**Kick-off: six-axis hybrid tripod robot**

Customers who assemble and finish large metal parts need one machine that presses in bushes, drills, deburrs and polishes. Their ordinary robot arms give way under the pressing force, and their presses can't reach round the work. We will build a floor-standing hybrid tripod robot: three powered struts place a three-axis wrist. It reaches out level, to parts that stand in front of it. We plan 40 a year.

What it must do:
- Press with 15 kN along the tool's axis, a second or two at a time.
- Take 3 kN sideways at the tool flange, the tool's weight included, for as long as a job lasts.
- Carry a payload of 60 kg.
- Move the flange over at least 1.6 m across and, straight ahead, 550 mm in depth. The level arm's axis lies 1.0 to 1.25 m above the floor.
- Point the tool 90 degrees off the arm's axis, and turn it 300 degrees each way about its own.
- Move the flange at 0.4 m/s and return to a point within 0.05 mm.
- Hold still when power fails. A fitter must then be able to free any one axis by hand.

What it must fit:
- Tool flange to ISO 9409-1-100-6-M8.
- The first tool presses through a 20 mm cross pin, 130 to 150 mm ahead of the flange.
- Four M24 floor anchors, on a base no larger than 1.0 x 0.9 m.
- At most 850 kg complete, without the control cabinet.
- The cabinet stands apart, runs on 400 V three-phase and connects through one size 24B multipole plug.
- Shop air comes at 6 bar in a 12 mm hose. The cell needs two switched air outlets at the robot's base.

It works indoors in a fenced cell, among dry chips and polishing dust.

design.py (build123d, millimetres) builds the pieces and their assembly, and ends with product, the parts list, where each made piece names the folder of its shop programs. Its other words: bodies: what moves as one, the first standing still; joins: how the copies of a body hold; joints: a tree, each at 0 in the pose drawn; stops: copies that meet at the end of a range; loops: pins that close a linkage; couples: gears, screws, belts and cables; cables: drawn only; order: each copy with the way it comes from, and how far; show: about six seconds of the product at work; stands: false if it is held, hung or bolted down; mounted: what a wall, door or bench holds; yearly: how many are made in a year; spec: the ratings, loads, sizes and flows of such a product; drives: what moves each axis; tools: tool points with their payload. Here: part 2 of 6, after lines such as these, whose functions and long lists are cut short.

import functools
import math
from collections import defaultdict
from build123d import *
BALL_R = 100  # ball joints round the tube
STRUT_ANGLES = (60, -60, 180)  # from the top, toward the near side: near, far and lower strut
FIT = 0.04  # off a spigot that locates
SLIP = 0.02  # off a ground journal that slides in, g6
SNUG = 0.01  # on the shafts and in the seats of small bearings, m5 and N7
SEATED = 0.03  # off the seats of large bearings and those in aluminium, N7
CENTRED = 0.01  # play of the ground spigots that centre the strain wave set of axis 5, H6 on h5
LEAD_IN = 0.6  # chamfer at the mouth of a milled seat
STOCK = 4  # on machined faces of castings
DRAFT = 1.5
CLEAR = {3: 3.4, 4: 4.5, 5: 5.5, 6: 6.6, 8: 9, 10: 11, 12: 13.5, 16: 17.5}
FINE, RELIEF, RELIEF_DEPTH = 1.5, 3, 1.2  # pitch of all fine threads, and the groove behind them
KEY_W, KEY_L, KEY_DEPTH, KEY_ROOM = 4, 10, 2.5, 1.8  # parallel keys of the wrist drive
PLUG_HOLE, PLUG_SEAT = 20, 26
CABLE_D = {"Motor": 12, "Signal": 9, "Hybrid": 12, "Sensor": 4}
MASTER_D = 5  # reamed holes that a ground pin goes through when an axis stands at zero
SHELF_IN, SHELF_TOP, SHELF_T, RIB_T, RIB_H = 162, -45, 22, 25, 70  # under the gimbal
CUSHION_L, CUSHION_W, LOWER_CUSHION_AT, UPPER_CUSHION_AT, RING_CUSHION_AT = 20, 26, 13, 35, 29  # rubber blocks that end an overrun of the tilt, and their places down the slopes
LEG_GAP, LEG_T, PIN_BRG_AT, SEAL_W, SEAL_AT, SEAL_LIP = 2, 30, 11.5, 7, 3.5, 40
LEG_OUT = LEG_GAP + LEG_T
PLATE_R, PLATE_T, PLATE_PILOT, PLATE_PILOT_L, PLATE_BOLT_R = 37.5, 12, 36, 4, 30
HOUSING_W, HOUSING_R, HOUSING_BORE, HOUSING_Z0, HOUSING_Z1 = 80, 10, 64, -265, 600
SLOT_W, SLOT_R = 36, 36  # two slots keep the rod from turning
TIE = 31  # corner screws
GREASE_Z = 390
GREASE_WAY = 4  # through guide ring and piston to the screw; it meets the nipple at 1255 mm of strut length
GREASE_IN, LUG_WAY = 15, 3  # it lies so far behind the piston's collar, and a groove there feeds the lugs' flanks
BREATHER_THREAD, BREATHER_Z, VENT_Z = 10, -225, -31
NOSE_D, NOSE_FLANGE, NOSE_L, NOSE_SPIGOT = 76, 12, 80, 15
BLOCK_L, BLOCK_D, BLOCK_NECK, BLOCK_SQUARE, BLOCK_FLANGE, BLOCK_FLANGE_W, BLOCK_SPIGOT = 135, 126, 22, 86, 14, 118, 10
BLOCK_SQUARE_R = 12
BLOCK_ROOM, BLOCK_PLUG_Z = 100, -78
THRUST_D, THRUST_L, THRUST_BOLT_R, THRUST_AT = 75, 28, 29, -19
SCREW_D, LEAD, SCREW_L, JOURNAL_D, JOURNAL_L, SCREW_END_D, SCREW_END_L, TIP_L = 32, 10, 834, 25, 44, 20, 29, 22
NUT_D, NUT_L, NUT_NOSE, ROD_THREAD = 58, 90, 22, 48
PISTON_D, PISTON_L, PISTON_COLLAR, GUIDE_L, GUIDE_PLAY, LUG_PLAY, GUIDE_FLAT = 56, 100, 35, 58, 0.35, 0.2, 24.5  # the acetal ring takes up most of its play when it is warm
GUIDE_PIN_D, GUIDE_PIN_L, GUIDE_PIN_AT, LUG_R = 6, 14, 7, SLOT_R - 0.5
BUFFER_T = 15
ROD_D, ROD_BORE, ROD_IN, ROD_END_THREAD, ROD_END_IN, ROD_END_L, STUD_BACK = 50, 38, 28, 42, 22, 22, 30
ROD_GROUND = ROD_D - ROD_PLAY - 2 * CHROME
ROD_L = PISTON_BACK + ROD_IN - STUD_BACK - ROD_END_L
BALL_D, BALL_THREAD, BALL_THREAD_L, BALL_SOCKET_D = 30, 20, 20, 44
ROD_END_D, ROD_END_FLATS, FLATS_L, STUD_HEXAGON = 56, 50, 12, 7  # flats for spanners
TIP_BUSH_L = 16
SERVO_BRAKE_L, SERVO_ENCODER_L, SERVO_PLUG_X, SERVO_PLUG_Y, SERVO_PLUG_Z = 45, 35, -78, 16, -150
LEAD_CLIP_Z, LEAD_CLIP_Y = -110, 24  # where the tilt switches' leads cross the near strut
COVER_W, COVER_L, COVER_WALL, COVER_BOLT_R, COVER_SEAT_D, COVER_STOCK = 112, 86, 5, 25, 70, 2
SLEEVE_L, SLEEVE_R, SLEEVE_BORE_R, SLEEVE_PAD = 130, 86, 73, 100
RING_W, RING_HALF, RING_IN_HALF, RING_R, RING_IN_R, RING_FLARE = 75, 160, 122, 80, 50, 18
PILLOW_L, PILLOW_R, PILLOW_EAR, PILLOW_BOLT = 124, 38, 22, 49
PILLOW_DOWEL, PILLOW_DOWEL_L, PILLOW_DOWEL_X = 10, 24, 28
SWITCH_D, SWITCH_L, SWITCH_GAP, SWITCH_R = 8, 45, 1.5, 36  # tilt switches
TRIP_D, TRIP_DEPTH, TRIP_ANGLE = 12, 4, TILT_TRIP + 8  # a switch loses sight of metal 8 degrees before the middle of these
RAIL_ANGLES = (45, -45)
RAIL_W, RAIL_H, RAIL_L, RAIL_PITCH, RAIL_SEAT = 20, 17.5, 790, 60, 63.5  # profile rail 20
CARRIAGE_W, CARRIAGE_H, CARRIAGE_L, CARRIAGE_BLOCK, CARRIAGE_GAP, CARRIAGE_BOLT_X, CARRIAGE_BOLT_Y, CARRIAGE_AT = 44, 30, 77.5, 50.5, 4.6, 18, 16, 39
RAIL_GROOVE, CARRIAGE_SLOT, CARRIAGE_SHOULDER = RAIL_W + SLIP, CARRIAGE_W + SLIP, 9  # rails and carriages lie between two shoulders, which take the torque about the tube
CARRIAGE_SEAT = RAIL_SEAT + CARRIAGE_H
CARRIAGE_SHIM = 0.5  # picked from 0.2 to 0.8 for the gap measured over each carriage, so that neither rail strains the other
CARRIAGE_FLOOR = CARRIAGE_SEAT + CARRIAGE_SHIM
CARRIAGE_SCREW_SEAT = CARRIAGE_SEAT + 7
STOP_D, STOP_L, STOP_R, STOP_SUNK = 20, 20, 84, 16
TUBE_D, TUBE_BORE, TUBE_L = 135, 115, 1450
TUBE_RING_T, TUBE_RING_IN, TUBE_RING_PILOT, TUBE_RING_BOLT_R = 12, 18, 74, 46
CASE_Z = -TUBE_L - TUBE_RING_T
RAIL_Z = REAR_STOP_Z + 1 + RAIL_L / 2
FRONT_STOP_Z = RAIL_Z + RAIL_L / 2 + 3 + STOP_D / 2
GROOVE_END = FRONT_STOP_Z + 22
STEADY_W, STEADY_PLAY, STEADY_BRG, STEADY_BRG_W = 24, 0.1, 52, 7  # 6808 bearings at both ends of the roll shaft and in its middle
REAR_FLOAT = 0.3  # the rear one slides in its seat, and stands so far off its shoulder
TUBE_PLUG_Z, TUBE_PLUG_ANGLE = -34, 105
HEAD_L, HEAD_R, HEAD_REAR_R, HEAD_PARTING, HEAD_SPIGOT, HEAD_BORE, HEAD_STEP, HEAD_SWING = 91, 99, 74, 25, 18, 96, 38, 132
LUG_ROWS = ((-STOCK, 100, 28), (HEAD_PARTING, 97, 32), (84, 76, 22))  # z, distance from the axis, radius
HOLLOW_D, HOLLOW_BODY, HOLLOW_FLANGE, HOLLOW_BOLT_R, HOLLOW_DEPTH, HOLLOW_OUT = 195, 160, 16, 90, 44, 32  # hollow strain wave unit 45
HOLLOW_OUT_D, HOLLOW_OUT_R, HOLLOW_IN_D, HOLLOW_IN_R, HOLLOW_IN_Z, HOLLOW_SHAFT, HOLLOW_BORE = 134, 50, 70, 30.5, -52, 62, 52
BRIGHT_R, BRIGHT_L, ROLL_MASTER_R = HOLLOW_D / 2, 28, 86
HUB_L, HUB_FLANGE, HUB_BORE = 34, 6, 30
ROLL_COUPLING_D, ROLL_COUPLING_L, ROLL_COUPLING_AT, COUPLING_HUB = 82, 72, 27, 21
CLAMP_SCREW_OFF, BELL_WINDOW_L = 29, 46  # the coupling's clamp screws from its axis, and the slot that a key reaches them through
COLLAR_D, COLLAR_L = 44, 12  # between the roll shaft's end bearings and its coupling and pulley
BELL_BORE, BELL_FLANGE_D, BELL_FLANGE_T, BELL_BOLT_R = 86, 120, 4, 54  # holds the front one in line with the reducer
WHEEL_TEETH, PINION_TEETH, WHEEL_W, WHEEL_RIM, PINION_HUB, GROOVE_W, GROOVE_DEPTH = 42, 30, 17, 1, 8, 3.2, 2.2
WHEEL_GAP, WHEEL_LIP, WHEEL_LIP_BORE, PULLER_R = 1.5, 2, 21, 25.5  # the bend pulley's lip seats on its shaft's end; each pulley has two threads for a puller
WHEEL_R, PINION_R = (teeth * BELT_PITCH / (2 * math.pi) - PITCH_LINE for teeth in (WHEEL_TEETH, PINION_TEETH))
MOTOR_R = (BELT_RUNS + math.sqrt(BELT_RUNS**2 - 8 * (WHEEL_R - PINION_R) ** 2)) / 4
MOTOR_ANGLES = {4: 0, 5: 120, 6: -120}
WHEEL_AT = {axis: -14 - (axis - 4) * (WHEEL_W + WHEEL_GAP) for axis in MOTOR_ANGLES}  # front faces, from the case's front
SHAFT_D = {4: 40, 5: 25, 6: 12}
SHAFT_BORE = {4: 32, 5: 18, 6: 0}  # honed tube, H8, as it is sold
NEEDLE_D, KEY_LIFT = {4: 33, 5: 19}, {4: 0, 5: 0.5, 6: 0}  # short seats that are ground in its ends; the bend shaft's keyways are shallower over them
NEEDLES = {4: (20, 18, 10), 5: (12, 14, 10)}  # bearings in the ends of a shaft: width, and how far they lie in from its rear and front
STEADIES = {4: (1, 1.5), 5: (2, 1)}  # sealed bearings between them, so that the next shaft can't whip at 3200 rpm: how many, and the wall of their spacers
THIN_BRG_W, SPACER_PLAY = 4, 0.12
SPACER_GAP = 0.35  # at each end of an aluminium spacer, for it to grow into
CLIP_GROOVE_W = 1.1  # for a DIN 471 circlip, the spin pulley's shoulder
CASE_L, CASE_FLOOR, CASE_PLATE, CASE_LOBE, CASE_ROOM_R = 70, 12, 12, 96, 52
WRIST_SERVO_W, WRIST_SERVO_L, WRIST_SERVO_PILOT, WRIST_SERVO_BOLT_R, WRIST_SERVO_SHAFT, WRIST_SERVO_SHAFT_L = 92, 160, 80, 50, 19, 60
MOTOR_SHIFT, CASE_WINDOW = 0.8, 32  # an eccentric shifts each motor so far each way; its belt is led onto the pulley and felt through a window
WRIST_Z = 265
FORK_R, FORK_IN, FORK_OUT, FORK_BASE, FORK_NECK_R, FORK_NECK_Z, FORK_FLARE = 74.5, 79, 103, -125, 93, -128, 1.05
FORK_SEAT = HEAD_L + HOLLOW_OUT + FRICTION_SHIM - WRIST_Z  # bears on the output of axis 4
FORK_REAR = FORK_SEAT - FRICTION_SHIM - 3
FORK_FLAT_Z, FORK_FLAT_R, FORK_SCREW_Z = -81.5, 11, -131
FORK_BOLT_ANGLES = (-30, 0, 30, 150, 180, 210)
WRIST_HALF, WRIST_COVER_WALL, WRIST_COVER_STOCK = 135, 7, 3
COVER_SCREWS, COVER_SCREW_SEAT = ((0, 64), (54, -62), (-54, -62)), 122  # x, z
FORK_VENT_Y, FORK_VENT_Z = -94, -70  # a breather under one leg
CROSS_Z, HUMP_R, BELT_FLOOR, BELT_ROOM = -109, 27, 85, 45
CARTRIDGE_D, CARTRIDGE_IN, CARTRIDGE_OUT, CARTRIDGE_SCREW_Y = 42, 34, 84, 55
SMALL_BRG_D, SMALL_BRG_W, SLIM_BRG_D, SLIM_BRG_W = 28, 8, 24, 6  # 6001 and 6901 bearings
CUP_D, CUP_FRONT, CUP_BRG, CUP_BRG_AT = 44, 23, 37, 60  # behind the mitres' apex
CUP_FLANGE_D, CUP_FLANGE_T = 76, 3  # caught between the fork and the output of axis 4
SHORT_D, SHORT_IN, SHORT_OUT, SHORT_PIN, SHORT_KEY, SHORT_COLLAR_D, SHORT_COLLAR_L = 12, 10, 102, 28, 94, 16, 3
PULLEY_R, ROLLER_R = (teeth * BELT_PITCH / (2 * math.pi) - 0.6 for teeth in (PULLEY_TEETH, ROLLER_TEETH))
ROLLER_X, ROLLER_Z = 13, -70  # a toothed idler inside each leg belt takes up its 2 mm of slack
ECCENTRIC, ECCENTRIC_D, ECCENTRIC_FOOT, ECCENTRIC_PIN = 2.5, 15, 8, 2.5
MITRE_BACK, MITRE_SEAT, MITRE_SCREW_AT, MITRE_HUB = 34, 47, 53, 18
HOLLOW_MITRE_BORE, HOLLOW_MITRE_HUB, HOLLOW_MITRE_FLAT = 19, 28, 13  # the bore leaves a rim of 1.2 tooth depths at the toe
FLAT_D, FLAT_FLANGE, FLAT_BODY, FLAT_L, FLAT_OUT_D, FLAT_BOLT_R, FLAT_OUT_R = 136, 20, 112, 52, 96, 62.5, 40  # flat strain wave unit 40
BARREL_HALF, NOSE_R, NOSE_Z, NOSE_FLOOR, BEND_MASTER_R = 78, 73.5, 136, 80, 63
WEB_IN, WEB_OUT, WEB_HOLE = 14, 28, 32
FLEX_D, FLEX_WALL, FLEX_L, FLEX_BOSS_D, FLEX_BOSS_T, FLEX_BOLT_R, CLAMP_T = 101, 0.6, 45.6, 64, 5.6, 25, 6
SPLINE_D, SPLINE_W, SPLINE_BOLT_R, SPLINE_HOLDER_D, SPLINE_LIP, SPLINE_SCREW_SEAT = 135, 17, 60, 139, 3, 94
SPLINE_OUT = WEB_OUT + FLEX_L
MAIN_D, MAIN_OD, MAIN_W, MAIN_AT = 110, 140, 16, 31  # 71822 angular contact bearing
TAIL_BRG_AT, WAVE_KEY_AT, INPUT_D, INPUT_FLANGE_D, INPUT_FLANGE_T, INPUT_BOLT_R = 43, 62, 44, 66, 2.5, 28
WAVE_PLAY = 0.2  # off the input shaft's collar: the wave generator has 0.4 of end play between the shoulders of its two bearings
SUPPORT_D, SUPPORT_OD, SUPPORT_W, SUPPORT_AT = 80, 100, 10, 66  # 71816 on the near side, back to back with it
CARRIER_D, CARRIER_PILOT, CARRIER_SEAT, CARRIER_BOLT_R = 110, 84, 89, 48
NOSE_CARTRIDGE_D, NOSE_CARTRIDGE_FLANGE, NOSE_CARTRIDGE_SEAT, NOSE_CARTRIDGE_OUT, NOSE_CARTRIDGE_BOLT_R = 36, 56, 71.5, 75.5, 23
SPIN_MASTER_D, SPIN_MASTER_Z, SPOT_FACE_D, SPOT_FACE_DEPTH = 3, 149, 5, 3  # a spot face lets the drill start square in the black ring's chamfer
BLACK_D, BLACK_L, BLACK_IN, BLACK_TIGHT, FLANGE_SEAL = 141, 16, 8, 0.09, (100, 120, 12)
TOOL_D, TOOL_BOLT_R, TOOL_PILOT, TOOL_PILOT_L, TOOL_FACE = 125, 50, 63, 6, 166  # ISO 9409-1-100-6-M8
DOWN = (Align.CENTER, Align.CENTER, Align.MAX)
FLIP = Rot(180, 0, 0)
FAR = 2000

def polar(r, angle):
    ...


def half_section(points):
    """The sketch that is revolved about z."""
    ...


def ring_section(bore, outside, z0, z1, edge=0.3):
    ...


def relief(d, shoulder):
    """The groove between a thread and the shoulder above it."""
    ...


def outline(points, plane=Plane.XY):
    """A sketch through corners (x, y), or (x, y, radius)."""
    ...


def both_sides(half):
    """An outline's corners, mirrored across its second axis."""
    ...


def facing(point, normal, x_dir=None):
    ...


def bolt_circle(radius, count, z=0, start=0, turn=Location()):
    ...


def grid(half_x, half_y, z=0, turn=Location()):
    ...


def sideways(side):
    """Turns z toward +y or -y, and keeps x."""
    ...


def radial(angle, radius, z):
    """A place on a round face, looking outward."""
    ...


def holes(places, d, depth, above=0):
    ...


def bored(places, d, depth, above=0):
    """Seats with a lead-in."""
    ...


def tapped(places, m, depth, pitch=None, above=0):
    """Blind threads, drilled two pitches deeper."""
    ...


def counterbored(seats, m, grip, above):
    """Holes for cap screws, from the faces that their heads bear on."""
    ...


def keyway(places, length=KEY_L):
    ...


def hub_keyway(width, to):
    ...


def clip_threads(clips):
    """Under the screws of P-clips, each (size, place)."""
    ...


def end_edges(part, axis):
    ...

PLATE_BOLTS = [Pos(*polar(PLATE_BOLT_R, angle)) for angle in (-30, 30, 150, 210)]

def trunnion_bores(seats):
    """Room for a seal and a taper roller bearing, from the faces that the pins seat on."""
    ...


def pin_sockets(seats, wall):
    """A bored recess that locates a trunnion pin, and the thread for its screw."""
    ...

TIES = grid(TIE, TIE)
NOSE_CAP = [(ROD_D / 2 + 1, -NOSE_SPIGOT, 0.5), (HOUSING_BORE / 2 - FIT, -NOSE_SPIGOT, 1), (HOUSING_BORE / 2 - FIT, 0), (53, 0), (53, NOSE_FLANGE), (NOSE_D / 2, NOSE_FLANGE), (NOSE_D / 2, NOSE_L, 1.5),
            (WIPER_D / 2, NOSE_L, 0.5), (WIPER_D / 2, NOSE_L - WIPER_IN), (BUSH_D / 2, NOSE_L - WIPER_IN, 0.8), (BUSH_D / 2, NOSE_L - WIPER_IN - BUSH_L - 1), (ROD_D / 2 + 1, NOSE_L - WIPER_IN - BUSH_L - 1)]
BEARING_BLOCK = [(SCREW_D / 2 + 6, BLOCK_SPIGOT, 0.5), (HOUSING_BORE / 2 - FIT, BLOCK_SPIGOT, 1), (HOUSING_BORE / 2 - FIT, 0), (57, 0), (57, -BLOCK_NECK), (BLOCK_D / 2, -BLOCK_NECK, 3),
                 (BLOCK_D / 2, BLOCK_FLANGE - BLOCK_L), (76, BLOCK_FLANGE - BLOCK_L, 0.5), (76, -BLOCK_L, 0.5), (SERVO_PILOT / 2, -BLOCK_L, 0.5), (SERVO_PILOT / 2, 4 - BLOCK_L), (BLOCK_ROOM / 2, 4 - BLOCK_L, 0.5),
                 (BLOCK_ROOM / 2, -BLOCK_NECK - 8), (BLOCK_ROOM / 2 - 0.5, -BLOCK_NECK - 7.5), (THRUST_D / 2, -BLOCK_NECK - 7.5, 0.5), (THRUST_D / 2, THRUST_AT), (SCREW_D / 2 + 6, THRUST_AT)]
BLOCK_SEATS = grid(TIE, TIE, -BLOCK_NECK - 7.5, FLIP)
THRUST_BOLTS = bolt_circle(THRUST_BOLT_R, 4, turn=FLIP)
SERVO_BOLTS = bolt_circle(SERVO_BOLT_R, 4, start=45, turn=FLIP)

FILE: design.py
BLOCK_PLUG = radial(180, BLOCK_D / 2 - 1.5, BLOCK_PLUG_Z)
BLOCK_CLIPS = {kind: (CABLE_D[kind], facing((-BLOCK_FLANGE_W / 2, side * SERVO_PLUG_Y, BLOCK_FLANGE / 2 - BLOCK_L), (-1, 0, 0), (0, side, 0))) for kind, side in (("Motor", 1), ("Signal", -1))}
LEAD_CLIP = 8, facing((HOUSING_W / 2, LEAD_CLIP_Y, LEAD_CLIP_Z), (1, 0, 0), (0, 0, 1))
GREASE_PORT, BREATHER_PORT = radial(90, HOUSING_W / 2, GREASE_Z), radial(-90, HOUSING_W / 2, BREATHER_Z)
ROD = [(ROD_BORE / 2, 0, 1), (ROD_THREAD / 2, 0, 1.2), *relief(ROD_THREAD, ROD_IN), (ROD_GROUND / 2, ROD_IN), (ROD_GROUND / 2, ROD_L, 1),
       (ROD_END_THREAD / 2, ROD_L), (ROD_END_THREAD / 2, ROD_L - ROD_END_IN - 2), (ROD_END_THREAD / 2 - FINE / 2, ROD_L - ROD_END_IN - 2), (ROD_END_THREAD / 2 - FINE / 2, ROD_L - ROD_END_IN - 8), (ROD_BORE / 2, ROD_L - ROD_END_IN - 8)]
ROD_END = [(BALL_THREAD / 2, -ROD_END_IN), (ROD_END_THREAD / 2, -ROD_END_IN, 1.2), *relief(ROD_END_THREAD, 0), (ROD_END_D / 2, 0, 1),
           (ROD_END_D / 2, ROD_END_L, 1), (BALL_THREAD / 2, ROD_END_L)]
GUIDE_Z = -PISTON_COLLAR - GREASE_IN
GREASE_GROOVE = [((PISTON_D - FIT) / 2, GUIDE_Z + RELIEF / 2), *relief(PISTON_D - FIT, GUIDE_Z + RELIEF / 2)[::-1]]
PISTON = [(ROD_THREAD / 2, 0), (PISTON_D / 2 + 3, 0, 0.5), (PISTON_D / 2 + 3, -PISTON_COLLAR, 0.3), ((PISTON_D - FIT) / 2, -PISTON_COLLAR), *GREASE_GROOVE, ((PISTON_D - FIT) / 2, -PISTON_L, 1), (ROD_THREAD / 2, -PISTON_L),
          (ROD_THREAD / 2, NUT_NOSE + 2 - PISTON_L), ((ROD_THREAD - FINE) / 2, NUT_NOSE + 2 - PISTON_L), ((ROD_THREAD - FINE) / 2, NUT_NOSE + 8 - PISTON_L), (ROD_BORE / 2 + 1, NUT_NOSE + 8 - PISTON_L),
          (ROD_BORE / 2 + 1, -ROD_IN - 6), ((ROD_THREAD - FINE) / 2, -ROD_IN - 6), ((ROD_THREAD - FINE) / 2, -ROD_IN), (ROD_THREAD / 2, -ROD_IN)]
GUIDE_PINS = [radial(angle, LUG_R, z) for angle in (0, 180) for z in (GUIDE_PIN_AT, -GUIDE_PIN_AT)]
LUG_FEEDS = [radial(angle, LUG_R, 0) for angle in (0, 180)]
LUG_CROSS_WAYS = [sideways(1) * Pos(side * (PISTON_D / 2 + LUG_R) / 2, 0, (SLOT_W - LUG_PLAY) / 2) for side in (1, -1)]
GREASE_INLET = radial(90, HOUSING_BORE / 2, 0)
PISTON_VENT = radial(0, HOUSING_BORE / 2, VENT_Z)  # vents the rod, and takes a hook spanner
PISTON_MASTER, HOUSING_MASTER = radial(-90, PISTON_D / 2 + 3, VENT_Z), radial(-90, HOUSING_W / 2, GREASE_Z - GUIDE_Z + VENT_Z)
TIP_BUSH = ring_section(SCREW_END_D + 0.1, ROD_BORE - 0.4, 0, TIP_BUSH_L, 0.8)
COVER_SEATS = bolt_circle(COVER_BOLT_R, 3, COVER_L)


def housing_section(stock=0):
    with BuildSketch() as section:
        RectangleRounded(HOUSING_W, HOUSING_W, HOUSING_R)
        Circle(HOUSING_BORE / 2 - stock, mode=Mode.SUBTRACT)
        RectangleRounded(2 * (SLOT_R - stock), SLOT_W - 2 * stock, 1, mode=Mode.SUBTRACT)
    return section.sketch


@functools.cache
def make_strut_housing():
    with BuildPart() as housing:
        extrude(Pos(0, 0, HOUSING_Z0) * housing_section(), HOUSING_Z1 - HOUSING_Z0)
        sides = [sideways(side) * Pos(0, 0, HOUSING_W / 2) for side in (1, -1)]
        holes(sides, PLATE_PILOT, PLATE_PILOT_L + 0.5)
        tapped([side * bolt for side in sides for bolt in PLATE_BOLTS], 6, 12)
        tapped(grid(TIE, TIE, HOUSING_Z1) + grid(TIE, TIE, HOUSING_Z0, FLIP), 6, 20)
        holes([GREASE_PORT], 6, 10)
        holes([BREATHER_PORT], BREATHER_THREAD, 10)
        bored([HOUSING_MASTER], MASTER_D, 10)
        tapped(clip_threads([LEAD_CLIP]), 5, 10)
    return housing.part


@functools.cache
def make_nose_cap():
    with BuildPart() as cap:
        revolve(half_section(NOSE_CAP), Axis.Z)
        with BuildSketch():
            RectangleRounded(HOUSING_W, HOUSING_W, HOUSING_R)
        extrude(amount=NOSE_L, both=True, mode=Mode.INTERSECT)
        holes([Pos(0, 0, NOSE_FLANGE) * tie for tie in TIES], CLEAR[6], NOSE_FLANGE)
    return cap.part


@functools.cache
def make_bearing_block():
    with BuildPart() as block:
        revolve(half_section(BEARING_BLOCK), Axis.Z)
        with BuildSketch():  # square neck
            Circle(BLOCK_D)
            RectangleRounded(BLOCK_SQUARE, BLOCK_SQUARE, BLOCK_SQUARE_R, mode=Mode.SUBTRACT)
        extrude(amount=-BLOCK_NECK, mode=Mode.SUBTRACT)
        with BuildSketch(Plane.XY.offset(-BLOCK_L)):  # square motor flange
            Circle(BLOCK_D)
            Rectangle(BLOCK_FLANGE_W, BLOCK_FLANGE_W, mode=Mode.SUBTRACT)
        extrude(amount=BLOCK_FLANGE + 1, mode=Mode.SUBTRACT)
        holes(BLOCK_SEATS, CLEAR[6], BLOCK_NECK + 8)
        tapped([Pos(0, 0, THRUST_AT) * bolt for bolt in THRUST_BOLTS], 6, 14)
        holes([Pos(0, 0, -BLOCK_L) * bolt for bolt in SERVO_BOLTS], 8, BLOCK_FLANGE + 3)
        tapped(clip_threads(BLOCK_CLIPS.values()), 5, 10)
        holes([BLOCK_PLUG], PLUG_HOLE, 14)  # for the coupling's clamp screws
        holes([BLOCK_PLUG], PLUG_SEAT, 0, above=3)
    return block.part


@functools.cache
def make_rod():
    with BuildPart() as rod:
        revolve(half_section(ROD), Axis.Z)
    return rod.part


@functools.cache
def make_rod_end():
    with BuildPart() as end:
        revolve(half_section(ROD_END), Axis.Z)
        with Locations(*[Rot(0, 0, angle) * Pos(0, ROD_END_FLATS / 2, ROD_END_L) for angle in (0, 180)]):
            Box(ROD_D, ROD_D, FLATS_L, align=(Align.CENTER, Align.MIN, Align.MAX), mode=Mode.SUBTRACT)
    return end.part


@functools.cache
def make_piston():
    with BuildPart() as piston:
        revolve(half_section(PISTON), Axis.Z)
        holes([Pos(0, 0, GUIDE_Z) * pin for pin in GUIDE_PINS], GUIDE_PIN_D, SLOT_R / 2)
        holes([Pos(0, 0, GUIDE_Z) * GREASE_INLET, PISTON_VENT], GREASE_WAY, HOUSING_BORE / 4)
        bored([PISTON_MASTER], MASTER_D, 10)
    return piston.part


@functools.cache
def make_guide_ring():
    """From its grease way. Its two lugs take the screw's torque on 1040 mm2 of greased flank: 0.6 MPa at 20 N m."""
    with BuildPart() as ring:
        with BuildSketch(Plane.XY.offset(GREASE_IN)):
            Circle((HOUSING_BORE - GUIDE_PLAY) / 2)
            Rectangle(2 * GUIDE_FLAT, HOUSING_BORE, mode=Mode.INTERSECT)
            Rectangle(2 * LUG_R, SLOT_W - LUG_PLAY)
            Circle(PISTON_D / 2, mode=Mode.SUBTRACT)
        extrude(amount=-GUIDE_L)
        holes(GUIDE_PINS, GUIDE_PIN_D, SLOT_R / 2)
        holes([GREASE_INLET], GREASE_WAY, HOUSING_BORE / 4)
        holes(LUG_FEEDS, LUG_WAY, SLOT_R / 2)
        holes(LUG_CROSS_WAYS, LUG_WAY, SLOT_W)
    return ring.part


@functools.cache
def make_tip_bush():
    with BuildPart() as bush:
        revolve(half_section(TIP_BUSH), Axis.Z)
    return bush.part


def stroke_buffer(bore):
    with BuildPart() as buffer:
        with BuildSketch():
            Circle(HOUSING_BORE / 2 - 0.5)
            Circle(bore / 2, mode=Mode.SUBTRACT)
        extrude(amount=BUFFER_T)
    return buffer.part


@functools.cache
def make_front_buffer():
    return stroke_buffer(ROD_D + 2)


@functools.cache
def make_rear_buffer():
    return stroke_buffer(SCREW_D + 12)


@functools.cache
def motor_cover_body():
    """Solid, open end down, with stock on its rim."""
    with BuildPart() as body:
        with BuildSketch(Plane.XY.offset(-COVER_STOCK)):
            RectangleRounded(COVER_W, COVER_W, 10)
        extrude(amount=COVER_L + COVER_STOCK, taper=DRAFT)
        fillet(body.faces().sort_by(Axis.Z)[-1].edges(), 4)
    return body.part


@functools.cache
def motor_cover_room():
    with BuildPart() as room:
        with BuildSketch(Plane.XY.offset(-COVER_STOCK)):
            RectangleRounded(COVER_W - 2 * COVER_WALL, COVER_W - 2 * COVER_WALL, 8)
        extrude(amount=SERVO_BRAKE_L + SERVO_ENCODER_L - 0.5, taper=DRAFT)
        fillet(room.faces().sort_by(Axis.Z)[-1].edges(), 4)
    return room.part


@functools.cache
def make_motor_cover():
    with BuildPart() as cover:
        add(motor_cover_body())
        add(motor_cover_room(), mode=Mode.SUBTRACT)
        Box(FAR, FAR, 10, align=DOWN, mode=Mode.SUBTRACT)
        holes([FLIP], COVER_SEAT_D, SERVO_BRAKE_L + SERVO_ENCODER_L)
        holes(COVER_SEATS, CLEAR[5], 10)
    return cover.part


# ================================================================ gimbal
RING_PINS = [sideways(side) * Pos(0, 0, RING_HALF) for side in (1, -1)]
SLEEVE_PINS = [radial(angle, SLEEVE_PAD, 0) for angle in (0, 180)]
CARRIAGES = [radial(angle, RAIL_SEAT, z) for angle in RAIL_ANGLES for z in (CARRIAGE_AT, -CARRIAGE_AT)]
CARRIAGE_SEATS = [carriage * bolt for carriage in CARRIAGES for bolt in grid(CARRIAGE_BOLT_X, CARRIAGE_BOLT_Y, CARRIAGE_SCREW_SEAT - RAIL_SEAT)]
PILLOW_SEATS = [facing((side * PILLOW_BOLT, SHELF_TOP + PILLOW_EAR, LEG_GAP + LEG_T / 2), (0, 1, 0)) for side in (1, -1)]
PILLOW_DOWELS = [facing((side * PILLOW_DOWEL_X, SHELF_TOP, LEG_GAP + LEG_T / 2), (0, -1, 0)) for side in (1, -1)]
SWITCH_AT = Pos(0, SWITCH_R, LEG_OUT)  # beside a trunnion pin: in the far pillow block, and in the ring's top
YAW_SWITCH = SLEEVE_PINS[0] * SWITCH_AT
PITCH_TRIPS = [RING_PINS[1] * Pos(*polar(SWITCH_R, side * TRIP_ANGLE)) for side in (1, -1)]
YAW_TRIPS = [SLEEVE_PINS[0] * Pos(*polar(SWITCH_R, 90 + side * TRIP_ANGLE)) for side in (1, -1)]
RING_CUSHIONS = [facing((0, side * RING_IN_HALF, 0), (0, -side * RING_W / 2, end * RING_FLARE), (0, side * RING_FLARE, end * RING_W / 2)) * Pos(RING_CUSHION_AT, 0)  # on the flares
                 for side in (1, -1) for end in (1, -1)]


@functools.cache
def gimbal_ring_body():
    with BuildPart() as body:
        with BuildSketch():
            RectangleRounded(2 * (SLEEVE_PAD + LEG_OUT), 2 * (RING_HALF + STOCK), RING_R)
        extrude(amount=RING_W / 2, both=True, taper=DRAFT)
        for side in (-1, 0, 1):  # the opening flares where the tube swings
            with BuildSketch(Plane.XY.offset(side * RING_W / 2)):
                RectangleRounded(2 * (SLEEVE_PAD + LEG_GAP + abs(side)), 2 * (RING_IN_HALF + abs(side) * RING_FLARE), RING_IN_R)
        loft(ruled=True, mode=Mode.SUBTRACT)
        fillet(end_edges(body.part, Axis.Z), 4)
    return body.part


@functools.cache
def make_gimbal_ring():
    with BuildPart() as ring:
        add(gimbal_ring_body())
        Box(FAR, 2 * RING_HALF, FAR, mode=Mode.INTERSECT)
        pin_sockets(RING_PINS, RING_HALF - RING_IN_HALF + 2)
        trunnion_bores(SLEEVE_PINS)
        holes(PITCH_TRIPS, TRIP_D, TRIP_DEPTH)
        holes([YAW_SWITCH], SWITCH_D, LEG_T)
    return ring.part


@functools.cache
def sleeve_body():
    with BuildPart() as body:
        with BuildSketch() as section:
            add(sleeve_outline())
            Circle(SLEEVE_BORE_R, mode=Mode.SUBTRACT)
            for angle in RAIL_ANGLES:
                with Locations(Rot(0, 0, angle)):
                    RectangleRounded(CARRIAGE_SEAT - CARRIAGE_SHOULDER, CARRIAGE_W + 10, 4, align=(Align.MIN, Align.CENTER), mode=Mode.SUBTRACT)
                    RectangleRounded(CARRIAGE_SEAT - STOCK, CARRIAGE_W - 2 * STOCK, 4, align=(Align.MIN, Align.CENTER), mode=Mode.SUBTRACT)
            fillet(section.vertices().filter_by(lambda v: abs(math.hypot(v.X, v.Y) - SLEEVE_BORE_R) < 0.01 and abs(v.Y) > 1), 7)
        extrude(amount=SLEEVE_L / 2, both=True, taper=1)
        fillet([edge for end in body.faces().filter_by(Axis.Z) for edge in end.outer_wire().edges()], 3)
    return body.part


def sleeve_outline():
    pad, flat = SLEEVE_PAD + STOCK, (CARRIAGE_SEAT + 13) * math.sqrt(2)
    half = [(pad, flat - pad, 10), (flat - SLEEVE_PAD, SLEEVE_PAD, 14), (10, SLEEVE_PAD - 6, 60), (-52, SLEEVE_R - 6, 70), (-pad, 30, 16)]
    return outline(half + [(x, -y, r) for x, y, r in half[::-1]])


@functools.cache
def make_sleeve():
    with BuildPart() as sleeve:
        add(sleeve_body())
        Box(2 * SLEEVE_PAD, FAR, FAR, mode=Mode.INTERSECT)
        with BuildSketch():  # seats of the carriages
            for angle in RAIL_ANGLES:
                with Locations(Rot(0, 0, angle)):
                    Rectangle(CARRIAGE_FLOOR, CARRIAGE_SLOT, align=(Align.MIN, Align.CENTER))
        extrude(amount=SLEEVE_L, both=True, mode=Mode.SUBTRACT)
        pin_sockets(SLEEVE_PINS, SLEEVE_PAD - SLEEVE_BORE_R + 4)
        counterbored(CARRIAGE_SEATS, 5, 8, 8)
        holes(YAW_TRIPS, TRIP_D, TRIP_DEPTH)
    return sleeve.part


@functools.cache
def make_carriage_shim():
    with BuildPart() as shim:
        with BuildSketch():
            RectangleRounded(CARRIAGE_BLOCK, CARRIAGE_W - 1, 2)
            with Locations(*grid(CARRIAGE_BOLT_X, CARRIAGE_BOLT_Y)):
                Circle(CLEAR[5] / 2, mode=Mode.SUBTRACT)
        extrude(amount=CARRIAGE_SHIM)
    return shim.part


def pillow_outline():
    ear = SHELF_TOP + PILLOW_EAR
    return outline(both_sides([(PILLOW_L / 2, SHELF_TOP), (PILLOW_L / 2, ear + 2, 3), (PILLOW_R, ear + 2, 6.5), (PILLOW_R, PILLOW_R + 6, 18)]))


@functools.cache
def make_pillow_block():
    """From the face that its pin seats on; y is up."""
    with BuildPart() as block:
        with BuildSketch(Plane.XY.offset(LEG_GAP)):
            add(pillow_outline())
        extrude(amount=LEG_T)
        trunnion_bores([Location()])
        counterbored(PILLOW_SEATS, 12, PILLOW_EAR, 10)
        bored(PILLOW_DOWELS, PILLOW_DOWEL, PILLOW_DOWEL_L / 2 + 1)
        holes([SWITCH_AT], SWITCH_D, LEG_T)
    return block.part


# ================================================================ centre tube and head
RAIL_COUNT = int((RAIL_L - 12) // RAIL_PITCH) + 1
RAIL_HOLES = [(k - (RAIL_COUNT - 1) / 2) * RAIL_PITCH for k in range(RAIL_COUNT)]
STEADY_Z = RAIL_Z + RAIL_HOLES[-1] - RAIL_PITCH / 2
STEADY_SCREWS = [radial(angle, RAIL_SEAT, STEADY_Z) for angle in RAIL_ANGLES]  # under the rails
STEADY = [(STEADY_BRG / 2 - 2, -STEADY_W / 2, 0.5), ((TUBE_BORE - STEADY_PLAY) / 2, -STEADY_W / 2, 1), ((TUBE_BORE - STEADY_PLAY) / 2, STEADY_W / 2, 1), ((STEADY_BRG + FIT) / 2, STEADY_W / 2, 4),
          ((STEADY_BRG + FIT) / 2, -STEADY_BRG_W), (STEADY_BRG / 2 - 2, -STEADY_BRG_W)]  # its bearing floats, and comes out with the shaft
TUBE_PLUG = radial(TUBE_PLUG_ANGLE, TUBE_D / 2 - 1.5, TUBE_PLUG_Z)
REAR_SEAT, REAR_BRG_AT = STEADY_BRG + SLIP, CASE_Z + WHEEL_AT[4] + COLLAR_L
REAR_SHOULDER = TUBE_L + REAR_BRG_AT + STEADY_BRG_W + REAR_FLOAT
TUBE_RING = [(24, REAR_SHOULDER), (REAR_SEAT / 2, REAR_SHOULDER), (REAR_SEAT / 2, -TUBE_RING_T - 3, LEAD_IN), ((TUBE_RING_PILOT - FIT) / 2, -TUBE_RING_T - 3, 0.5), ((TUBE_RING_PILOT - FIT) / 2, -TUBE_RING_T), (RAIL_SEAT - 0.5, -TUBE_RING_T, 0.5), (RAIL_SEAT - 0.5, 0, 2),
             (TUBE_BORE / 2 - 0.2, 0), (TUBE_BORE / 2 - 0.2, TUBE_RING_IN, 1), (24, TUBE_RING_IN, 0.5)]
TUBE_RING_BOLTS = bolt_circle(TUBE_RING_BOLT_R, 8, start=22.5, turn=FLIP)
HEAD_TURNED = [(HEAD_BORE / 2, -HEAD_SPIGOT, 0.5), (TUBE_BORE / 2 - 0.2, -HEAD_SPIGOT, 1), (TUBE_BORE / 2 - 0.2, 0), (HEAD_SWING, 0), (HEAD_SWING, HEAD_L), (HOLLOW_BODY / 2, HEAD_L, LEAD_IN),
               (HOLLOW_BODY / 2, HEAD_STEP), (HEAD_BORE / 2, HEAD_STEP, LEAD_IN)]
LUG_FACES = [Pos(*polar(BALL_R, angle)) * FLIP for angle in STRUT_ANGLES]
HOLLOW_BOLTS = bolt_circle(HOLLOW_BOLT_R, 18, start=10)
BRIGHT_RING = ring_section(HOLLOW_BODY + 0.1, 2 * BRIGHT_R, HOLLOW_FLANGE, BRIGHT_L, 0.5)
BRIGHT_SEATS = [Pos(0, 0, BRIGHT_L - 6.5) * bolt for bolt in HOLLOW_BOLTS]
BRIGHT_MASTER = Pos(ROLL_MASTER_R, 0, BRIGHT_L)
SHAFT_HUB = [(HUB_BORE / 2, 0, 0.3), (HOLLOW_IN_D / 2, 0), (HOLLOW_IN_D / 2, 3, 0.5), (HOLLOW_IN_D / 2 + 3, 3, 0.3), (HOLLOW_IN_D / 2 + 3, -HUB_FLANGE, 0.5), (SHAFT_D[4] / 2, -HUB_FLANGE),
             (SHAFT_D[4] / 2, -HUB_L, 0.5), (HUB_BORE / 2, -HUB_L, 0.5)]

COUPLING_REAR = ROLL_COUPLING_AT - ROLL_COUPLING_L
BELL_SEAT, BELL_BRG_AT = STEADY_BRG - SNUG, COUPLING_REAR - COLLAR_L - STEADY_BRG_W
SHAFT_BELL = [(STEADY_BRG / 2 - 2, BELL_BRG_AT - 3, 0.5), ((HEAD_BORE - FIT) / 2, BELL_BRG_AT - 3, 1), ((HEAD_BORE - FIT) / 2, HEAD_STEP), (BELL_FLANGE_D / 2, HEAD_STEP, 0.5), (BELL_FLANGE_D / 2, HEAD_STEP + BELL_FLANGE_T, 0.5),
              (BELL_BORE / 2, HEAD_STEP + BELL_FLANGE_T, 1), (BELL_BORE / 2, BELL_BRG_AT + 10), (BELL_SEAT / 2, BELL_BRG_AT + 10, 1), (BELL_SEAT / 2, BELL_BRG_AT), (STEADY_BRG / 2 - 2, BELL_BRG_AT)]
BELL_BOLTS = bolt_circle(BELL_BOLT_R, 3, HEAD_STEP, start=TUBE_PLUG_ANGLE)
BELL_WINDOW = radial(TUBE_PLUG_ANGLE, HEAD_BORE / 2, TUBE_PLUG_Z)  # a slot under the tube's plug: the key goes in aslant, along the coupling's clamp screw
COUPLING_TURN = TUBE_PLUG_ANGLE + math.degrees(math.acos(4 * CLAMP_SCREW_OFF / (TUBE_BORE + TUBE_D)))  # at which that screw points at the plug
SHAFT_COLLAR = ring_section(SHAFT_D[4] + 0.1, COLLAR_D, 0, COLLAR_L)
HUB_BOLTS = bolt_circle(HOLLOW_IN_R, 6, start=30, turn=FLIP)


def rail_groove(angle):
    length = TUBE_L + GROOVE_END + RAIL_W
    with BuildSketch(radial(angle, RAIL_SEAT, GROOVE_END - length / 2)) as groove:
        RectangleRounded(length, RAIL_GROOVE, 9)
    return groove.sketch


def make_centre_tube():
    with BuildPart() as tube:
        with BuildSketch():
            Circle(TUBE_D / 2)
            Circle(TUBE_BORE / 2, mode=Mode.SUBTRACT)
        extrude(amount=-TUBE_L)
        for angle in RAIL_ANGLES:
            extrude(rail_groove(angle), TUBE_D / 2 - RAIL_SEAT + 1, mode=Mode.SUBTRACT)
        holes([radial(angle, RAIL_SEAT, RAIL_Z + z) for angle in RAIL_ANGLES for z in RAIL_HOLES], 5, 10)
        holes([radial(angle, RAIL_SEAT, FRONT_STOP_Z) for angle in RAIL_ANGLES] + STEADY_SCREWS, 6, 10)
        holes([TUBE_PLUG], PLUG_HOLE, 12)
        holes([TUBE_PLUG], PLUG_SEAT, 0, above=3)
    return tube.part


def make_shaft_steady():
    with BuildPart() as steady:
        revolve(half_section(STEADY), Axis.Z)
    return steady.part


def make_tube_ring():
    with BuildPart() as ring:
        revolve(half_section(TUBE_RING), Axis.Z)
        tapped([Pos(0, 0, -TUBE_RING_T) * bolt for bolt in TUBE_RING_BOLTS], 6, 15)
    return ring.part


@functools.cache
def head_body():
    """Solid, parted at its widest."""
    back, front = -HEAD_SPIGOT - STOCK, HEAD_L + STOCK
    with BuildPart() as body:
        with BuildSketch(Plane.XZ) as section:
            Polygon((0, back), (TUBE_BORE / 2 + STOCK, back), (TUBE_BORE / 2 + STOCK + 1, -STOCK), (HEAD_REAR_R, -STOCK), (HEAD_R, HEAD_PARTING), (BRIGHT_R, front), (0, front), align=None)
        revolve(axis=Axis.Z)
        for angle in STRUT_ANGLES:
            for z, distance, radius in LUG_ROWS:
                with BuildSketch(Rot(0, 0, angle) * Pos(distance, 0, z) * Rot(0, 0, 180)):
                    Circle(radius)
            loft(ruled=True)
    return body.part


@functools.cache
def make_head():
    with BuildPart() as head:
        add(head_body())
        revolve(half_section(HEAD_TURNED), Axis.Z, mode=Mode.INTERSECT)
        tapped(LUG_FACES, BALL_THREAD, BALL_THREAD_L + 3, FINE)
        tapped([Pos(0, 0, HEAD_L) * bolt for bolt in HOLLOW_BOLTS], 6, 15)
        tapped(BELL_BOLTS, 4, 10)
    return head.part


def make_bright_ring():
    with BuildPart() as ring:
        revolve(half_section(BRIGHT_RING), Axis.Z)
        counterbored(BRIGHT_SEATS, 6, 6, 8)
        holes([BRIGHT_MASTER], MASTER_D, BRIGHT_L)
    return ring.part


def make_shaft_hub():
    with BuildPart() as hub:
        revolve(half_section(SHAFT_HUB), Axis.Z)
        holes([Pos(0, 0, -HUB_FLANGE) * bolt for bolt in HUB_BOLTS], CLEAR[4], HUB_FLANGE)
    return hub.part


def bell_window():
    with BuildSketch(BELL_WINDOW) as window:
        SlotOverall(BELL_WINDOW_L, PLUG_HOLE, rotation=90)
    return window.sketch


def make_shaft_bell():
    with BuildPart() as bell:
        revolve(half_section(SHAFT_BELL), Axis.Z)
        holes([Pos(0, 0, BELL_FLANGE_T) * bolt for bolt in BELL_BOLTS], CLEAR[4], BELL_FLANGE_T)
        extrude(bell_window(), -BELL_BORE / 4, mode=Mode.SUBTRACT)
    return bell.part


@functools.cache
def make_shaft_collar():
    with BuildPart() as collar:
        revolve(half_section(SHAFT_COLLAR), Axis.Z)
    return collar.part


# ================================================================ wrist drive
APEX_Z = WRIST_Z + CROSS_Z
SMALL_SEAT = SMALL_BRG_D - SNUG
SHAFT_FRONT = {4: COUPLING_REAR + COUPLING_HUB + 1, 5: APEX_Z - MITRE_SEAT, 6: APEX_Z - SHORT_IN}
SHAFT_REAR = {4: CASE_Z + WHEEL_AT[4] - WHEEL_W - 0.5, 5: CASE_Z + WHEEL_AT[5] - WHEEL_W + WHEEL_LIP, 6: CASE_Z - CASE_L - SMALL_BRG_W}
WHEEL_KEYS = {axis: radial(0, SHAFT_D[axis] / 2 + KEY_LIFT[axis], CASE_Z + WHEEL_AT[axis] - (WHEEL_W - WHEEL_LIP) / 2) for axis in SHAFT_D}
WHEEL_SCREW = radial(180, WHEEL_R, -WHEEL_W / 2)  # in a belt groove
PULLER_THREADS = bolt_circle(PULLER_R, 2, -WHEEL_W, start=90, turn=FLIP)
ROLL_BEARINGS = (REAR_BRG_AT, STEADY_Z - STEADY_BRG_W / 2, BELL_BRG_AT)  # their rear faces
SPIN_CLIP_Z = CASE_Z + WHEEL_AT[6]
MITRE_KEY = radial(0, SHAFT_D[5] / 2 + KEY_LIFT[5], APEX_Z - MITRE_SCREW_AT)
MOTOR_SPOTS = {axis: Pos(*polar(MOTOR_R, angle)) for axis, angle in MOTOR_ANGLES.items()}
WRIST_SERVO_BOLTS = bolt_circle(WRIST_SERVO_BOLT_R, 4, start=45, turn=FLIP)
CASE_BOLTS = [Pos(x, y) * FLIP for x, y in ((62, 66), (62, -66), (26, 90), (26, -90), (-72, 9), (-72, -9))]
CASE_SEATS = [Pos(0, 0, 6.5 - CASE_FLOOR) * bolt for bolt in TUBE_RING_BOLTS]
REAR_STOPS = [Pos(*polar(STOP_R, angle), -STOP_SUNK) for angle in RAIL_ANGLES]
CASE_WINDOWS = [motor * facing((side * CASE_LOBE / 2, 0, -(CASE_FLOOR + CASE_L) / 2), (side, 0, 0)) for motor, side in zip(MOTOR_SPOTS.values(), (1, -1, -1))]
MOTOR_JACKS = [motor * Rot(0, 0, angle) * Pos(-(WRIST_SERVO_W + ECCENTRIC_D) / 2, 0, -CASE_PLATE) * Rot(0, 0, 90) * FLIP for motor, angle in zip(MOTOR_SPOTS.values(), (0, 90, -90))]


def wheel_blank(axis):
    bore = (SHAFT_D[axis] + SLIP) / 2
    rear = [(WHEEL_LIP_BORE / 2, -WHEEL_W, 0.3), (WHEEL_LIP_BORE / 2, WHEEL_LIP - WHEEL_W), (bore, WHEEL_LIP - WHEEL_W)] if axis == 5 else [(bore, -WHEEL_W, 0.3)]
    return [(bore, 0, 0.3), (WHEEL_R + 3, 0), (WHEEL_R + 3, -WHEEL_RIM), (WHEEL_R, -WHEEL_RIM), (WHEEL_R, -WHEEL_W), *rear]


def belt_grooves(radius, teeth, z):
    with BuildSketch(Plane.XY.offset(z)) as grooves:
        with PolarLocations(radius + GROOVE_W - GROOVE_DEPTH, teeth):
            SlotOverall(2 * GROOVE_W, GROOVE_W)
    return grooves.sketch


def wheel(axis):
    """A toothed pulley with its flange toward the tube; it slides on, and a set screw holds it against its shoulder."""
    with BuildPart() as pulley:
        revolve(half_section(wheel_blank(axis)), Axis.Z)
        extrude(belt_grooves(WHEEL_R, WHEEL_TEETH, -WHEEL_RIM), -WHEEL_W, mode=Mode.SUBTRACT)
        hub_keyway(KEY_W, SHAFT_D[axis] / 2 + KEY_LIFT[axis] + KEY_ROOM)
        holes([WHEEL_SCREW], 4, WHEEL_R)
        holes(PULLER_THREADS, 4, WHEEL_W)
    return pulley.part


def make_roll_pulley():
    return wheel(4)


def make_bend_pulley():
    return wheel(5)


def make_spin_pulley():
    return wheel(6)


def shaft_outside(axis):
    """Corners from the rear to the front: the roll shaft is raised for its three bearings, the spin shaft grooved for its circlip."""
    r = (SHAFT_D[axis] - SLIP * (axis == 4)) / 2
    lands = {4: [((SHAFT_D[4] + SNUG) / 2, z, z + STEADY_BRG_W) for z in ROLL_BEARINGS], 5: [], 6: [(SPIN_CLIP_GROOVE / 2, SPIN_CLIP_Z, SPIN_CLIP_Z + CLIP_GROOVE_W)]}[axis]
    return [(r, SHAFT_REAR[axis], 0.3), *(corner for land, z0, z1 in lands for corner in ((r, z0), (land, z0), (land, z1), (r, z1))), (r, SHAFT_FRONT[axis], 0.3)]


def needle_seats(axis):
    """In each end of a hollow shaft: diameter, from and to."""
    rear, front = needle_ends(axis)
    return (NEEDLE_D[axis] - SNUG, SHAFT_REAR[axis], rear + NEEDLES[axis][0]), (NEEDLE_D[axis] - SNUG, front, SHAFT_FRONT[axis])


def shaft_section(axis):
    if not SHAFT_BORE[axis]:
        return [(0, SHAFT_REAR[axis]), *shaft_outside(axis), (0, SHAFT_FRONT[axis])]
    bore, ((seat, rear, rear_shoulder), (_, front_shoulder, front)) = SHAFT_BORE[axis] / 2, needle_seats(axis)
    return [(seat / 2, rear, 0.3), *shaft_outside(axis), (seat / 2, front, 0.3), (seat / 2, front_shoulder), (bore, front_shoulder), (bore, rear_shoulder), (seat / 2, rear_shoulder)]


def needle_ends(axis):
    """The rear faces of the two needle bearings in a shaft."""
    width, rear_in, front_in = NEEDLES[axis]
    return SHAFT_REAR[axis] + rear_in, SHAFT_FRONT[axis] - front_in - width


def spacer_length(axis):
    (rear, front), count = needle_ends(axis), STEADIES[axis][0]
    return math.floor(10 * (front - rear - NEEDLES[axis][0] - count * THIN_BRG_W) / (count + 1)) / 10 - 2 * SPACER_GAP


def spacer(axis):
    with BuildPart() as tube:
        with BuildSketch():
            Circle((SHAFT_BORE[axis] - SPACER_PLAY) / 2)
            Circle(SHAFT_BORE[axis] / 2 - STEADIES[axis][1], mode=Mode.SUBTRACT)
        extrude(amount=spacer_length(axis))
    return tube.part


@functools.cache
def make_roll_spacer():
    return spacer(4)


@functools.cache
def make_bend_spacer():
    return spacer(5)


def long_shaft(axis):
    with BuildPart() as shaft:
        revolve(half_section(shaft_section(axis)), Axis.Z)
        keyway([WHEEL_KEYS[axis], MITRE_KEY] if axis == 5 else [WHEEL_KEYS[axis]])
        if axis == 6:
            holes([radial(0, SHORT_D / 2, APEX_Z - SHORT_PIN)], 3, SHORT_D)
    return shaft.part


def make_roll_shaft():
    return long_shaft(4)


def make_bend_shaft():
    return long_shaft(5)


def make_spin_shaft():
    return long_shaft(6)


def case_outline():
    lobe, (x, y) = CASE_LOBE / 2, polar(MOTOR_R, MOTOR_ANGLES[5])
    half = [(MOTOR_R + lobe, lobe, 10), (x + lobe, y + lobe, 20), (x - lobe, y + lobe, 10)]
    return outline(half + [(x, -y, r) for x, y, r in half[::-1]])


def case_room():
    with BuildSketch() as room:
        Circle(CASE_ROOM_R)
        with PolarLocations(MOTOR_R / 2, len(MOTOR_ANGLES)):
            SlotCenterToCenter(MOTOR_R, WRIST_SERVO_PILOT)
    return room.sketch


def make_drive_case():
    with BuildPart() as case:
        extrude(case_outline(), -CASE_L)
        extrude(Pos(0, 0, -CASE_FLOOR) * case_room(), -CASE_L, mode=Mode.SUBTRACT)
        bored([Location()], TUBE_RING_PILOT, CASE_FLOOR)
        holes(CASE_WINDOWS, CASE_WINDOW, 14)
        counterbored(CASE_SEATS, 6, CASE_FLOOR, 6.5)
        tapped([Pos(0, 0, -CASE_L) * bolt for bolt in CASE_BOLTS], 6, 15)
        holes(REAR_STOPS, STOP_D + 4, 0, above=STOP_SUNK)
        tapped(REAR_STOPS, 6, 10)
    return case.part


def make_motor_plate():
    with BuildPart() as plate:
        extrude(case_outline(), -CASE_PLATE)
        holes(MOTOR_SPOTS.values(), WRIST_SERVO_PILOT + 2 * MOTOR_SHIFT, CASE_PLATE)
        bored([Location()], SMALL_SEAT, SMALL_BRG_W)
        holes([Location()], SMALL_BRG_D - 6, SMALL_BRG_W + 1)
        rear = Pos(0, 0, -CASE_PLATE)
        holes([rear * bolt for bolt in CASE_BOLTS], CLEAR[6], CASE_PLATE)
        holes([rear * motor * bolt for motor in MOTOR_SPOTS.values() for bolt in WRIST_SERVO_BOLTS], 5, CASE_PLATE)
        holes([jack * Pos(-ECCENTRIC, 0) for jack in MOTOR_JACKS], 4, CASE_PLATE)
    return plate.part


# ================================================================ wrist
FORK_SEATS = [Pos(*polar(HOLLOW_OUT_R, angle), FORK_SCREW_Z) for angle in FORK_BOLT_ANGLES]
CARTRIDGE_SCREWS = [Pos(0, side * CARTRIDGE_SCREW_Y, CROSS_Z + HUMP_R) for side in (1, -1)]
FLAT_THROUGH = bolt_circle(FLAT_BOLT_R, 6, start=0)
FLAT_OUTPUT_BOLTS = bolt_circle(FLAT_OUT_R, 6, start=0)
NEAR_LEG, FAR_LEG = sideways(1), Rot(0, 0, 180) * sideways(1)  # z outward along axis 5, y toward the fork's base
LEG_WHEELS = [(0, 0, PULLEY_R), (ROLLER_X, -ROLLER_Z, ROLLER_R), (0, -CROSS_Z, PULLEY_R)]
SPLINE_BOLTS = bolt_circle(SPLINE_BOLT_R, 12, start=75)
SPLINE_SINKS = [Pos(0, 0, FORK_IN) * bolt for bolt in SPLINE_BOLTS[:2]]  # under the belt; they hold the spline together until it is in the fork
SPLINE_SEATS = [Pos(0, 0, SPLINE_SCREW_SEAT) * bolt for bolt in SPLINE_BOLTS[2:]]
FLEX_BOLTS = bolt_circle(FLEX_BOLT_R, 8, start=22.5)
CLAMP_AT, SPLINE_IN, MAIN_OUT = WEB_OUT + FLEX_BOSS_T, SPLINE_OUT - SPLINE_W, MAIN_AT + MAIN_W
INPUT_BOLTS = [Pos(*polar(INPUT_BOLT_R, angle), BELT_FLOOR) for angle in (0, 180, 270)]
NOSE_CARTRIDGE_BOLTS = bolt_circle(NOSE_CARTRIDGE_BOLT_R, 3, NOSE_CARTRIDGE_SEAT)
FORK_VENT = facing((-FORK_R, FORK_VENT_Y, FORK_VENT_Z), (-1, 0, 0))
ROLL_MASTER, BEND_MASTER = Pos(ROLL_MASTER_R, 0, FORK_REAR) * FLIP, NEAR_LEG * Pos(BEND_MASTER_R, 0)
BLACK_MASTER, FLANGE_MASTER = radial(0, BLACK_D / 2 - SPOT_FACE_DEPTH, SPIN_MASTER_Z - NOSE_Z), radial(0, TOOL_D / 2, SPIN_MASTER_Z)
COVER_FACE = Plane.XZ.offset(WRIST_COVER_STOCK - FORK_OUT)
WRIST_COVER_SEATS = [Pos(x, COVER_SCREW_SEAT, z) * sideways(1) for x, z in COVER_SCREWS]
CARRIER_BOLTS = [Pos(*polar(CARRIER_BOLT_R, angle)) for angle in (20, 160, 235, 305)]
CARRIER_SEATS = [Pos(0, 0, FORK_OUT - 7.5) * bolt for bolt in CARRIER_BOLTS]
CARTRIDGE = [(SMALL_SEAT / 2, CARTRIDGE_IN, 0.3), ((CARTRIDGE_D - FIT) / 2, CARTRIDGE_IN, 0.8), ((CARTRIDGE_D - FIT) / 2, CARTRIDGE_OUT, 0.5), (SMALL_SEAT / 2, CARTRIDGE_OUT, 0.3),
             (SMALL_SEAT / 2, CARTRIDGE_OUT - SMALL_BRG_W), (12, CARTRIDGE_OUT - SMALL_BRG_W), (12, CARTRIDGE_IN + SMALL_BRG_W), (SMALL_SEAT / 2, CARTRIDGE_IN + SMALL_BRG_W)]
CARRIER = [(SMALL_SEAT / 2, CARTRIDGE_IN, 0.3), (20, CARTRIDGE_IN, 0.8), (20, SUPPORT_AT - 1), ((SUPPORT_D + SNUG) / 2, SUPPORT_AT - 1, 0.8), ((SUPPORT_D + SNUG) / 2, SUPPORT_AT + SUPPORT_W),
           (CARRIER_PILOT / 2 - FIT, SUPPORT_AT + SUPPORT_W, 0.5), (CARRIER_PILOT / 2 - FIT, CARRIER_SEAT), (CARRIER_D / 2 - 0.5, CARRIER_SEAT, 0.5),
           (CARRIER_D / 2 - 0.5, FORK_OUT - 1, 0.5), (BELT_ROOM / 2, FORK_OUT - 1), (BELT_ROOM / 2, BELT_FLOOR), (SMALL_SEAT / 2, BELT_FLOOR, 0.3), *CARTRIDGE[4:]]
CUP_CAUGHT = CROSS_Z - FORK_SEAT
BEARING_CUP = [((CUP_BRG - SNUG) / 2, CUP_FRONT, 0.5), ((CUP_D - FIT) / 2, CUP_FRONT, 0.8), ((CUP_D - FIT) / 2, CUP_CAUGHT - CUP_FLANGE_T), (CUP_FLANGE_D / 2, CUP_CAUGHT - CUP_FLANGE_T, 0.5),
               (CUP_FLANGE_D / 2, CUP_CAUGHT, 0.5), (CUP_D / 2, CUP_CAUGHT), (CUP_D / 2, CUP_BRG_AT + 10, 0.5), (CUP_BRG / 2 - 2, CUP_BRG_AT + 10, 0.3), (CUP_BRG / 2 - 2, CUP_BRG_AT + 7),
               ((CUP_BRG - SNUG) / 2, CUP_BRG_AT + 7)]
WRIST_SHAFT = [(0, SHORT_IN), ((SHORT_D + SNUG) / 2, SHORT_IN, 0.5), ((SHORT_D + SNUG) / 2, SHORT_OUT, 0.5), (0, SHORT_OUT)]
SHORT_TIGHT, SHORT_FREE, INPUT_BRG_AT = (SHORT_D + SNUG) / 2, (SHORT_D - SLIP) / 2, CARTRIDGE_OUT - SMALL_BRG_W
WAVE_COLLAR_AT = INPUT_BRG_AT - SHORT_COLLAR_L + WAVE_PLAY
REDUCER_SHAFT = [(0, TAIL_BRG_AT), (SHORT_FREE, TAIL_BRG_AT, 0.8), (SHORT_FREE, WAVE_COLLAR_AT), (SHORT_COLLAR_D / 2, WAVE_COLLAR_AT, 0.3), (SHORT_COLLAR_D / 2, INPUT_BRG_AT, 0.3),
                 (SHORT_TIGHT, INPUT_BRG_AT), (SHORT_TIGHT, SHORT_OUT, 0.5), (0, SHORT_OUT)]
NOSE_SHAFT = [(0, SHORT_IN), (SHORT_TIGHT, SHORT_IN, 0.5), (SHORT_TIGHT, NOSE_CARTRIDGE_OUT), (SHORT_COLLAR_D / 2, NOSE_CARTRIDGE_OUT, 0.3), (SHORT_COLLAR_D / 2, NOSE_CARTRIDGE_OUT + SHORT_COLLAR_L, 0.3),
              (SHORT_FREE, NOSE_CARTRIDGE_OUT + SHORT_COLLAR_L), (SHORT_FREE, SHORT_OUT, 0.8), (0, SHORT_OUT)]
NOSE_CARTRIDGE = [(SMALL_SEAT / 2, CARTRIDGE_IN, 0.3), ((NOSE_CARTRIDGE_D - FIT) / 2, CARTRIDGE_IN, 0.8), ((NOSE_CARTRIDGE_D - FIT) / 2, NOSE_CARTRIDGE_SEAT), (NOSE_CARTRIDGE_FLANGE / 2, NOSE_CARTRIDGE_SEAT, 0.3),
                  (NOSE_CARTRIDGE_FLANGE / 2, NOSE_CARTRIDGE_OUT, 0.3), (SMALL_SEAT / 2, NOSE_CARTRIDGE_OUT, 0.3), (SMALL_SEAT / 2, NOSE_CARTRIDGE_OUT - SMALL_BRG_W), (12, NOSE_CARTRIDGE_OUT - SMALL_BRG_W), *CARTRIDGE[6:]]
INPUT_FLANGE = [(SMALL_SEAT / 2, SPLINE_OUT + 0.4, 0.3), ((INPUT_D - CENTRED) / 2, SPLINE_OUT + 0.4, 0.8), ((INPUT_D - CENTRED) / 2, BELT_FLOOR), (INPUT_FLANGE_D / 2, BELT_FLOOR, 0.3), (INPUT_FLANGE_D / 2, BELT_FLOOR + INPUT_FLANGE_T, 0.3),
                (20, BELT_FLOOR + INPUT_FLANGE_T), (20, BELT_FLOOR), (12, BELT_FLOOR), (12, CARTRIDGE_OUT), (SMALL_SEAT / 2, CARTRIDGE_OUT)]
SPLINE_PLATE = [(INPUT_D / 2, SPLINE_OUT, 0.3), ((SPLINE_D + CENTRED) / 2, SPLINE_OUT), ((SPLINE_D + CENTRED) / 2, SPLINE_OUT - SPLINE_LIP, 0.5), (SPLINE_HOLDER_D / 2, SPLINE_OUT - SPLINE_LIP, 0.3),
                (SPLINE_HOLDER_D / 2, FORK_IN, 0.8), (INPUT_D / 2, FORK_IN, 0.8)]
SPLINE_RING = [(MAIN_D / 2 - 3, MAIN_AT, 0.3), ((MAIN_D + SNUG) / 2, MAIN_AT, 0.8), ((MAIN_D + SNUG) / 2, MAIN_OUT), (MAIN_D / 2 + 1.8, MAIN_OUT), (MAIN_D / 2 + 1.8, MAIN_OUT + 1), (SPLINE_HOLDER_D / 2, MAIN_OUT + 1, 0.5),
               (SPLINE_HOLDER_D / 2, SPLINE_IN + SPLINE_LIP, 0.3), ((SPLINE_D + CENTRED) / 2, SPLINE_IN + SPLINE_LIP, 0.5), ((SPLINE_D + CENTRED) / 2, SPLINE_IN), (MAIN_D / 2 - 3, SPLINE_IN, 0.5)]
SLIM_SEAT, TAIL_BRG_OUT = SLIM_BRG_D - SNUG, TAIL_BRG_AT + SLIM_BRG_W
CLAMP_RING = [(10, WEB_OUT - 6, 0.3), ((WEB_HOLE - CENTRED) / 2, WEB_OUT - 6, 0.8), ((WEB_HOLE - CENTRED) / 2, CLAMP_AT), (FLEX_BOSS_D / 2, CLAMP_AT, 0.8), (FLEX_BOSS_D / 2, CLAMP_AT + CLAMP_T, 0.3), (16, CLAMP_AT + CLAMP_T),
              (16, TAIL_BRG_OUT, 0.3), (SLIM_SEAT / 2, TAIL_BRG_OUT, 0.3), (SLIM_SEAT / 2, TAIL_BRG_AT), (10, TAIL_BRG_AT)]
HOLLOW_MITRE_SEAT, TWIN_BRG_END = HOLLOW_MITRE_HUB - SEATED, MITRE_BACK + 2 * SLIM_BRG_W
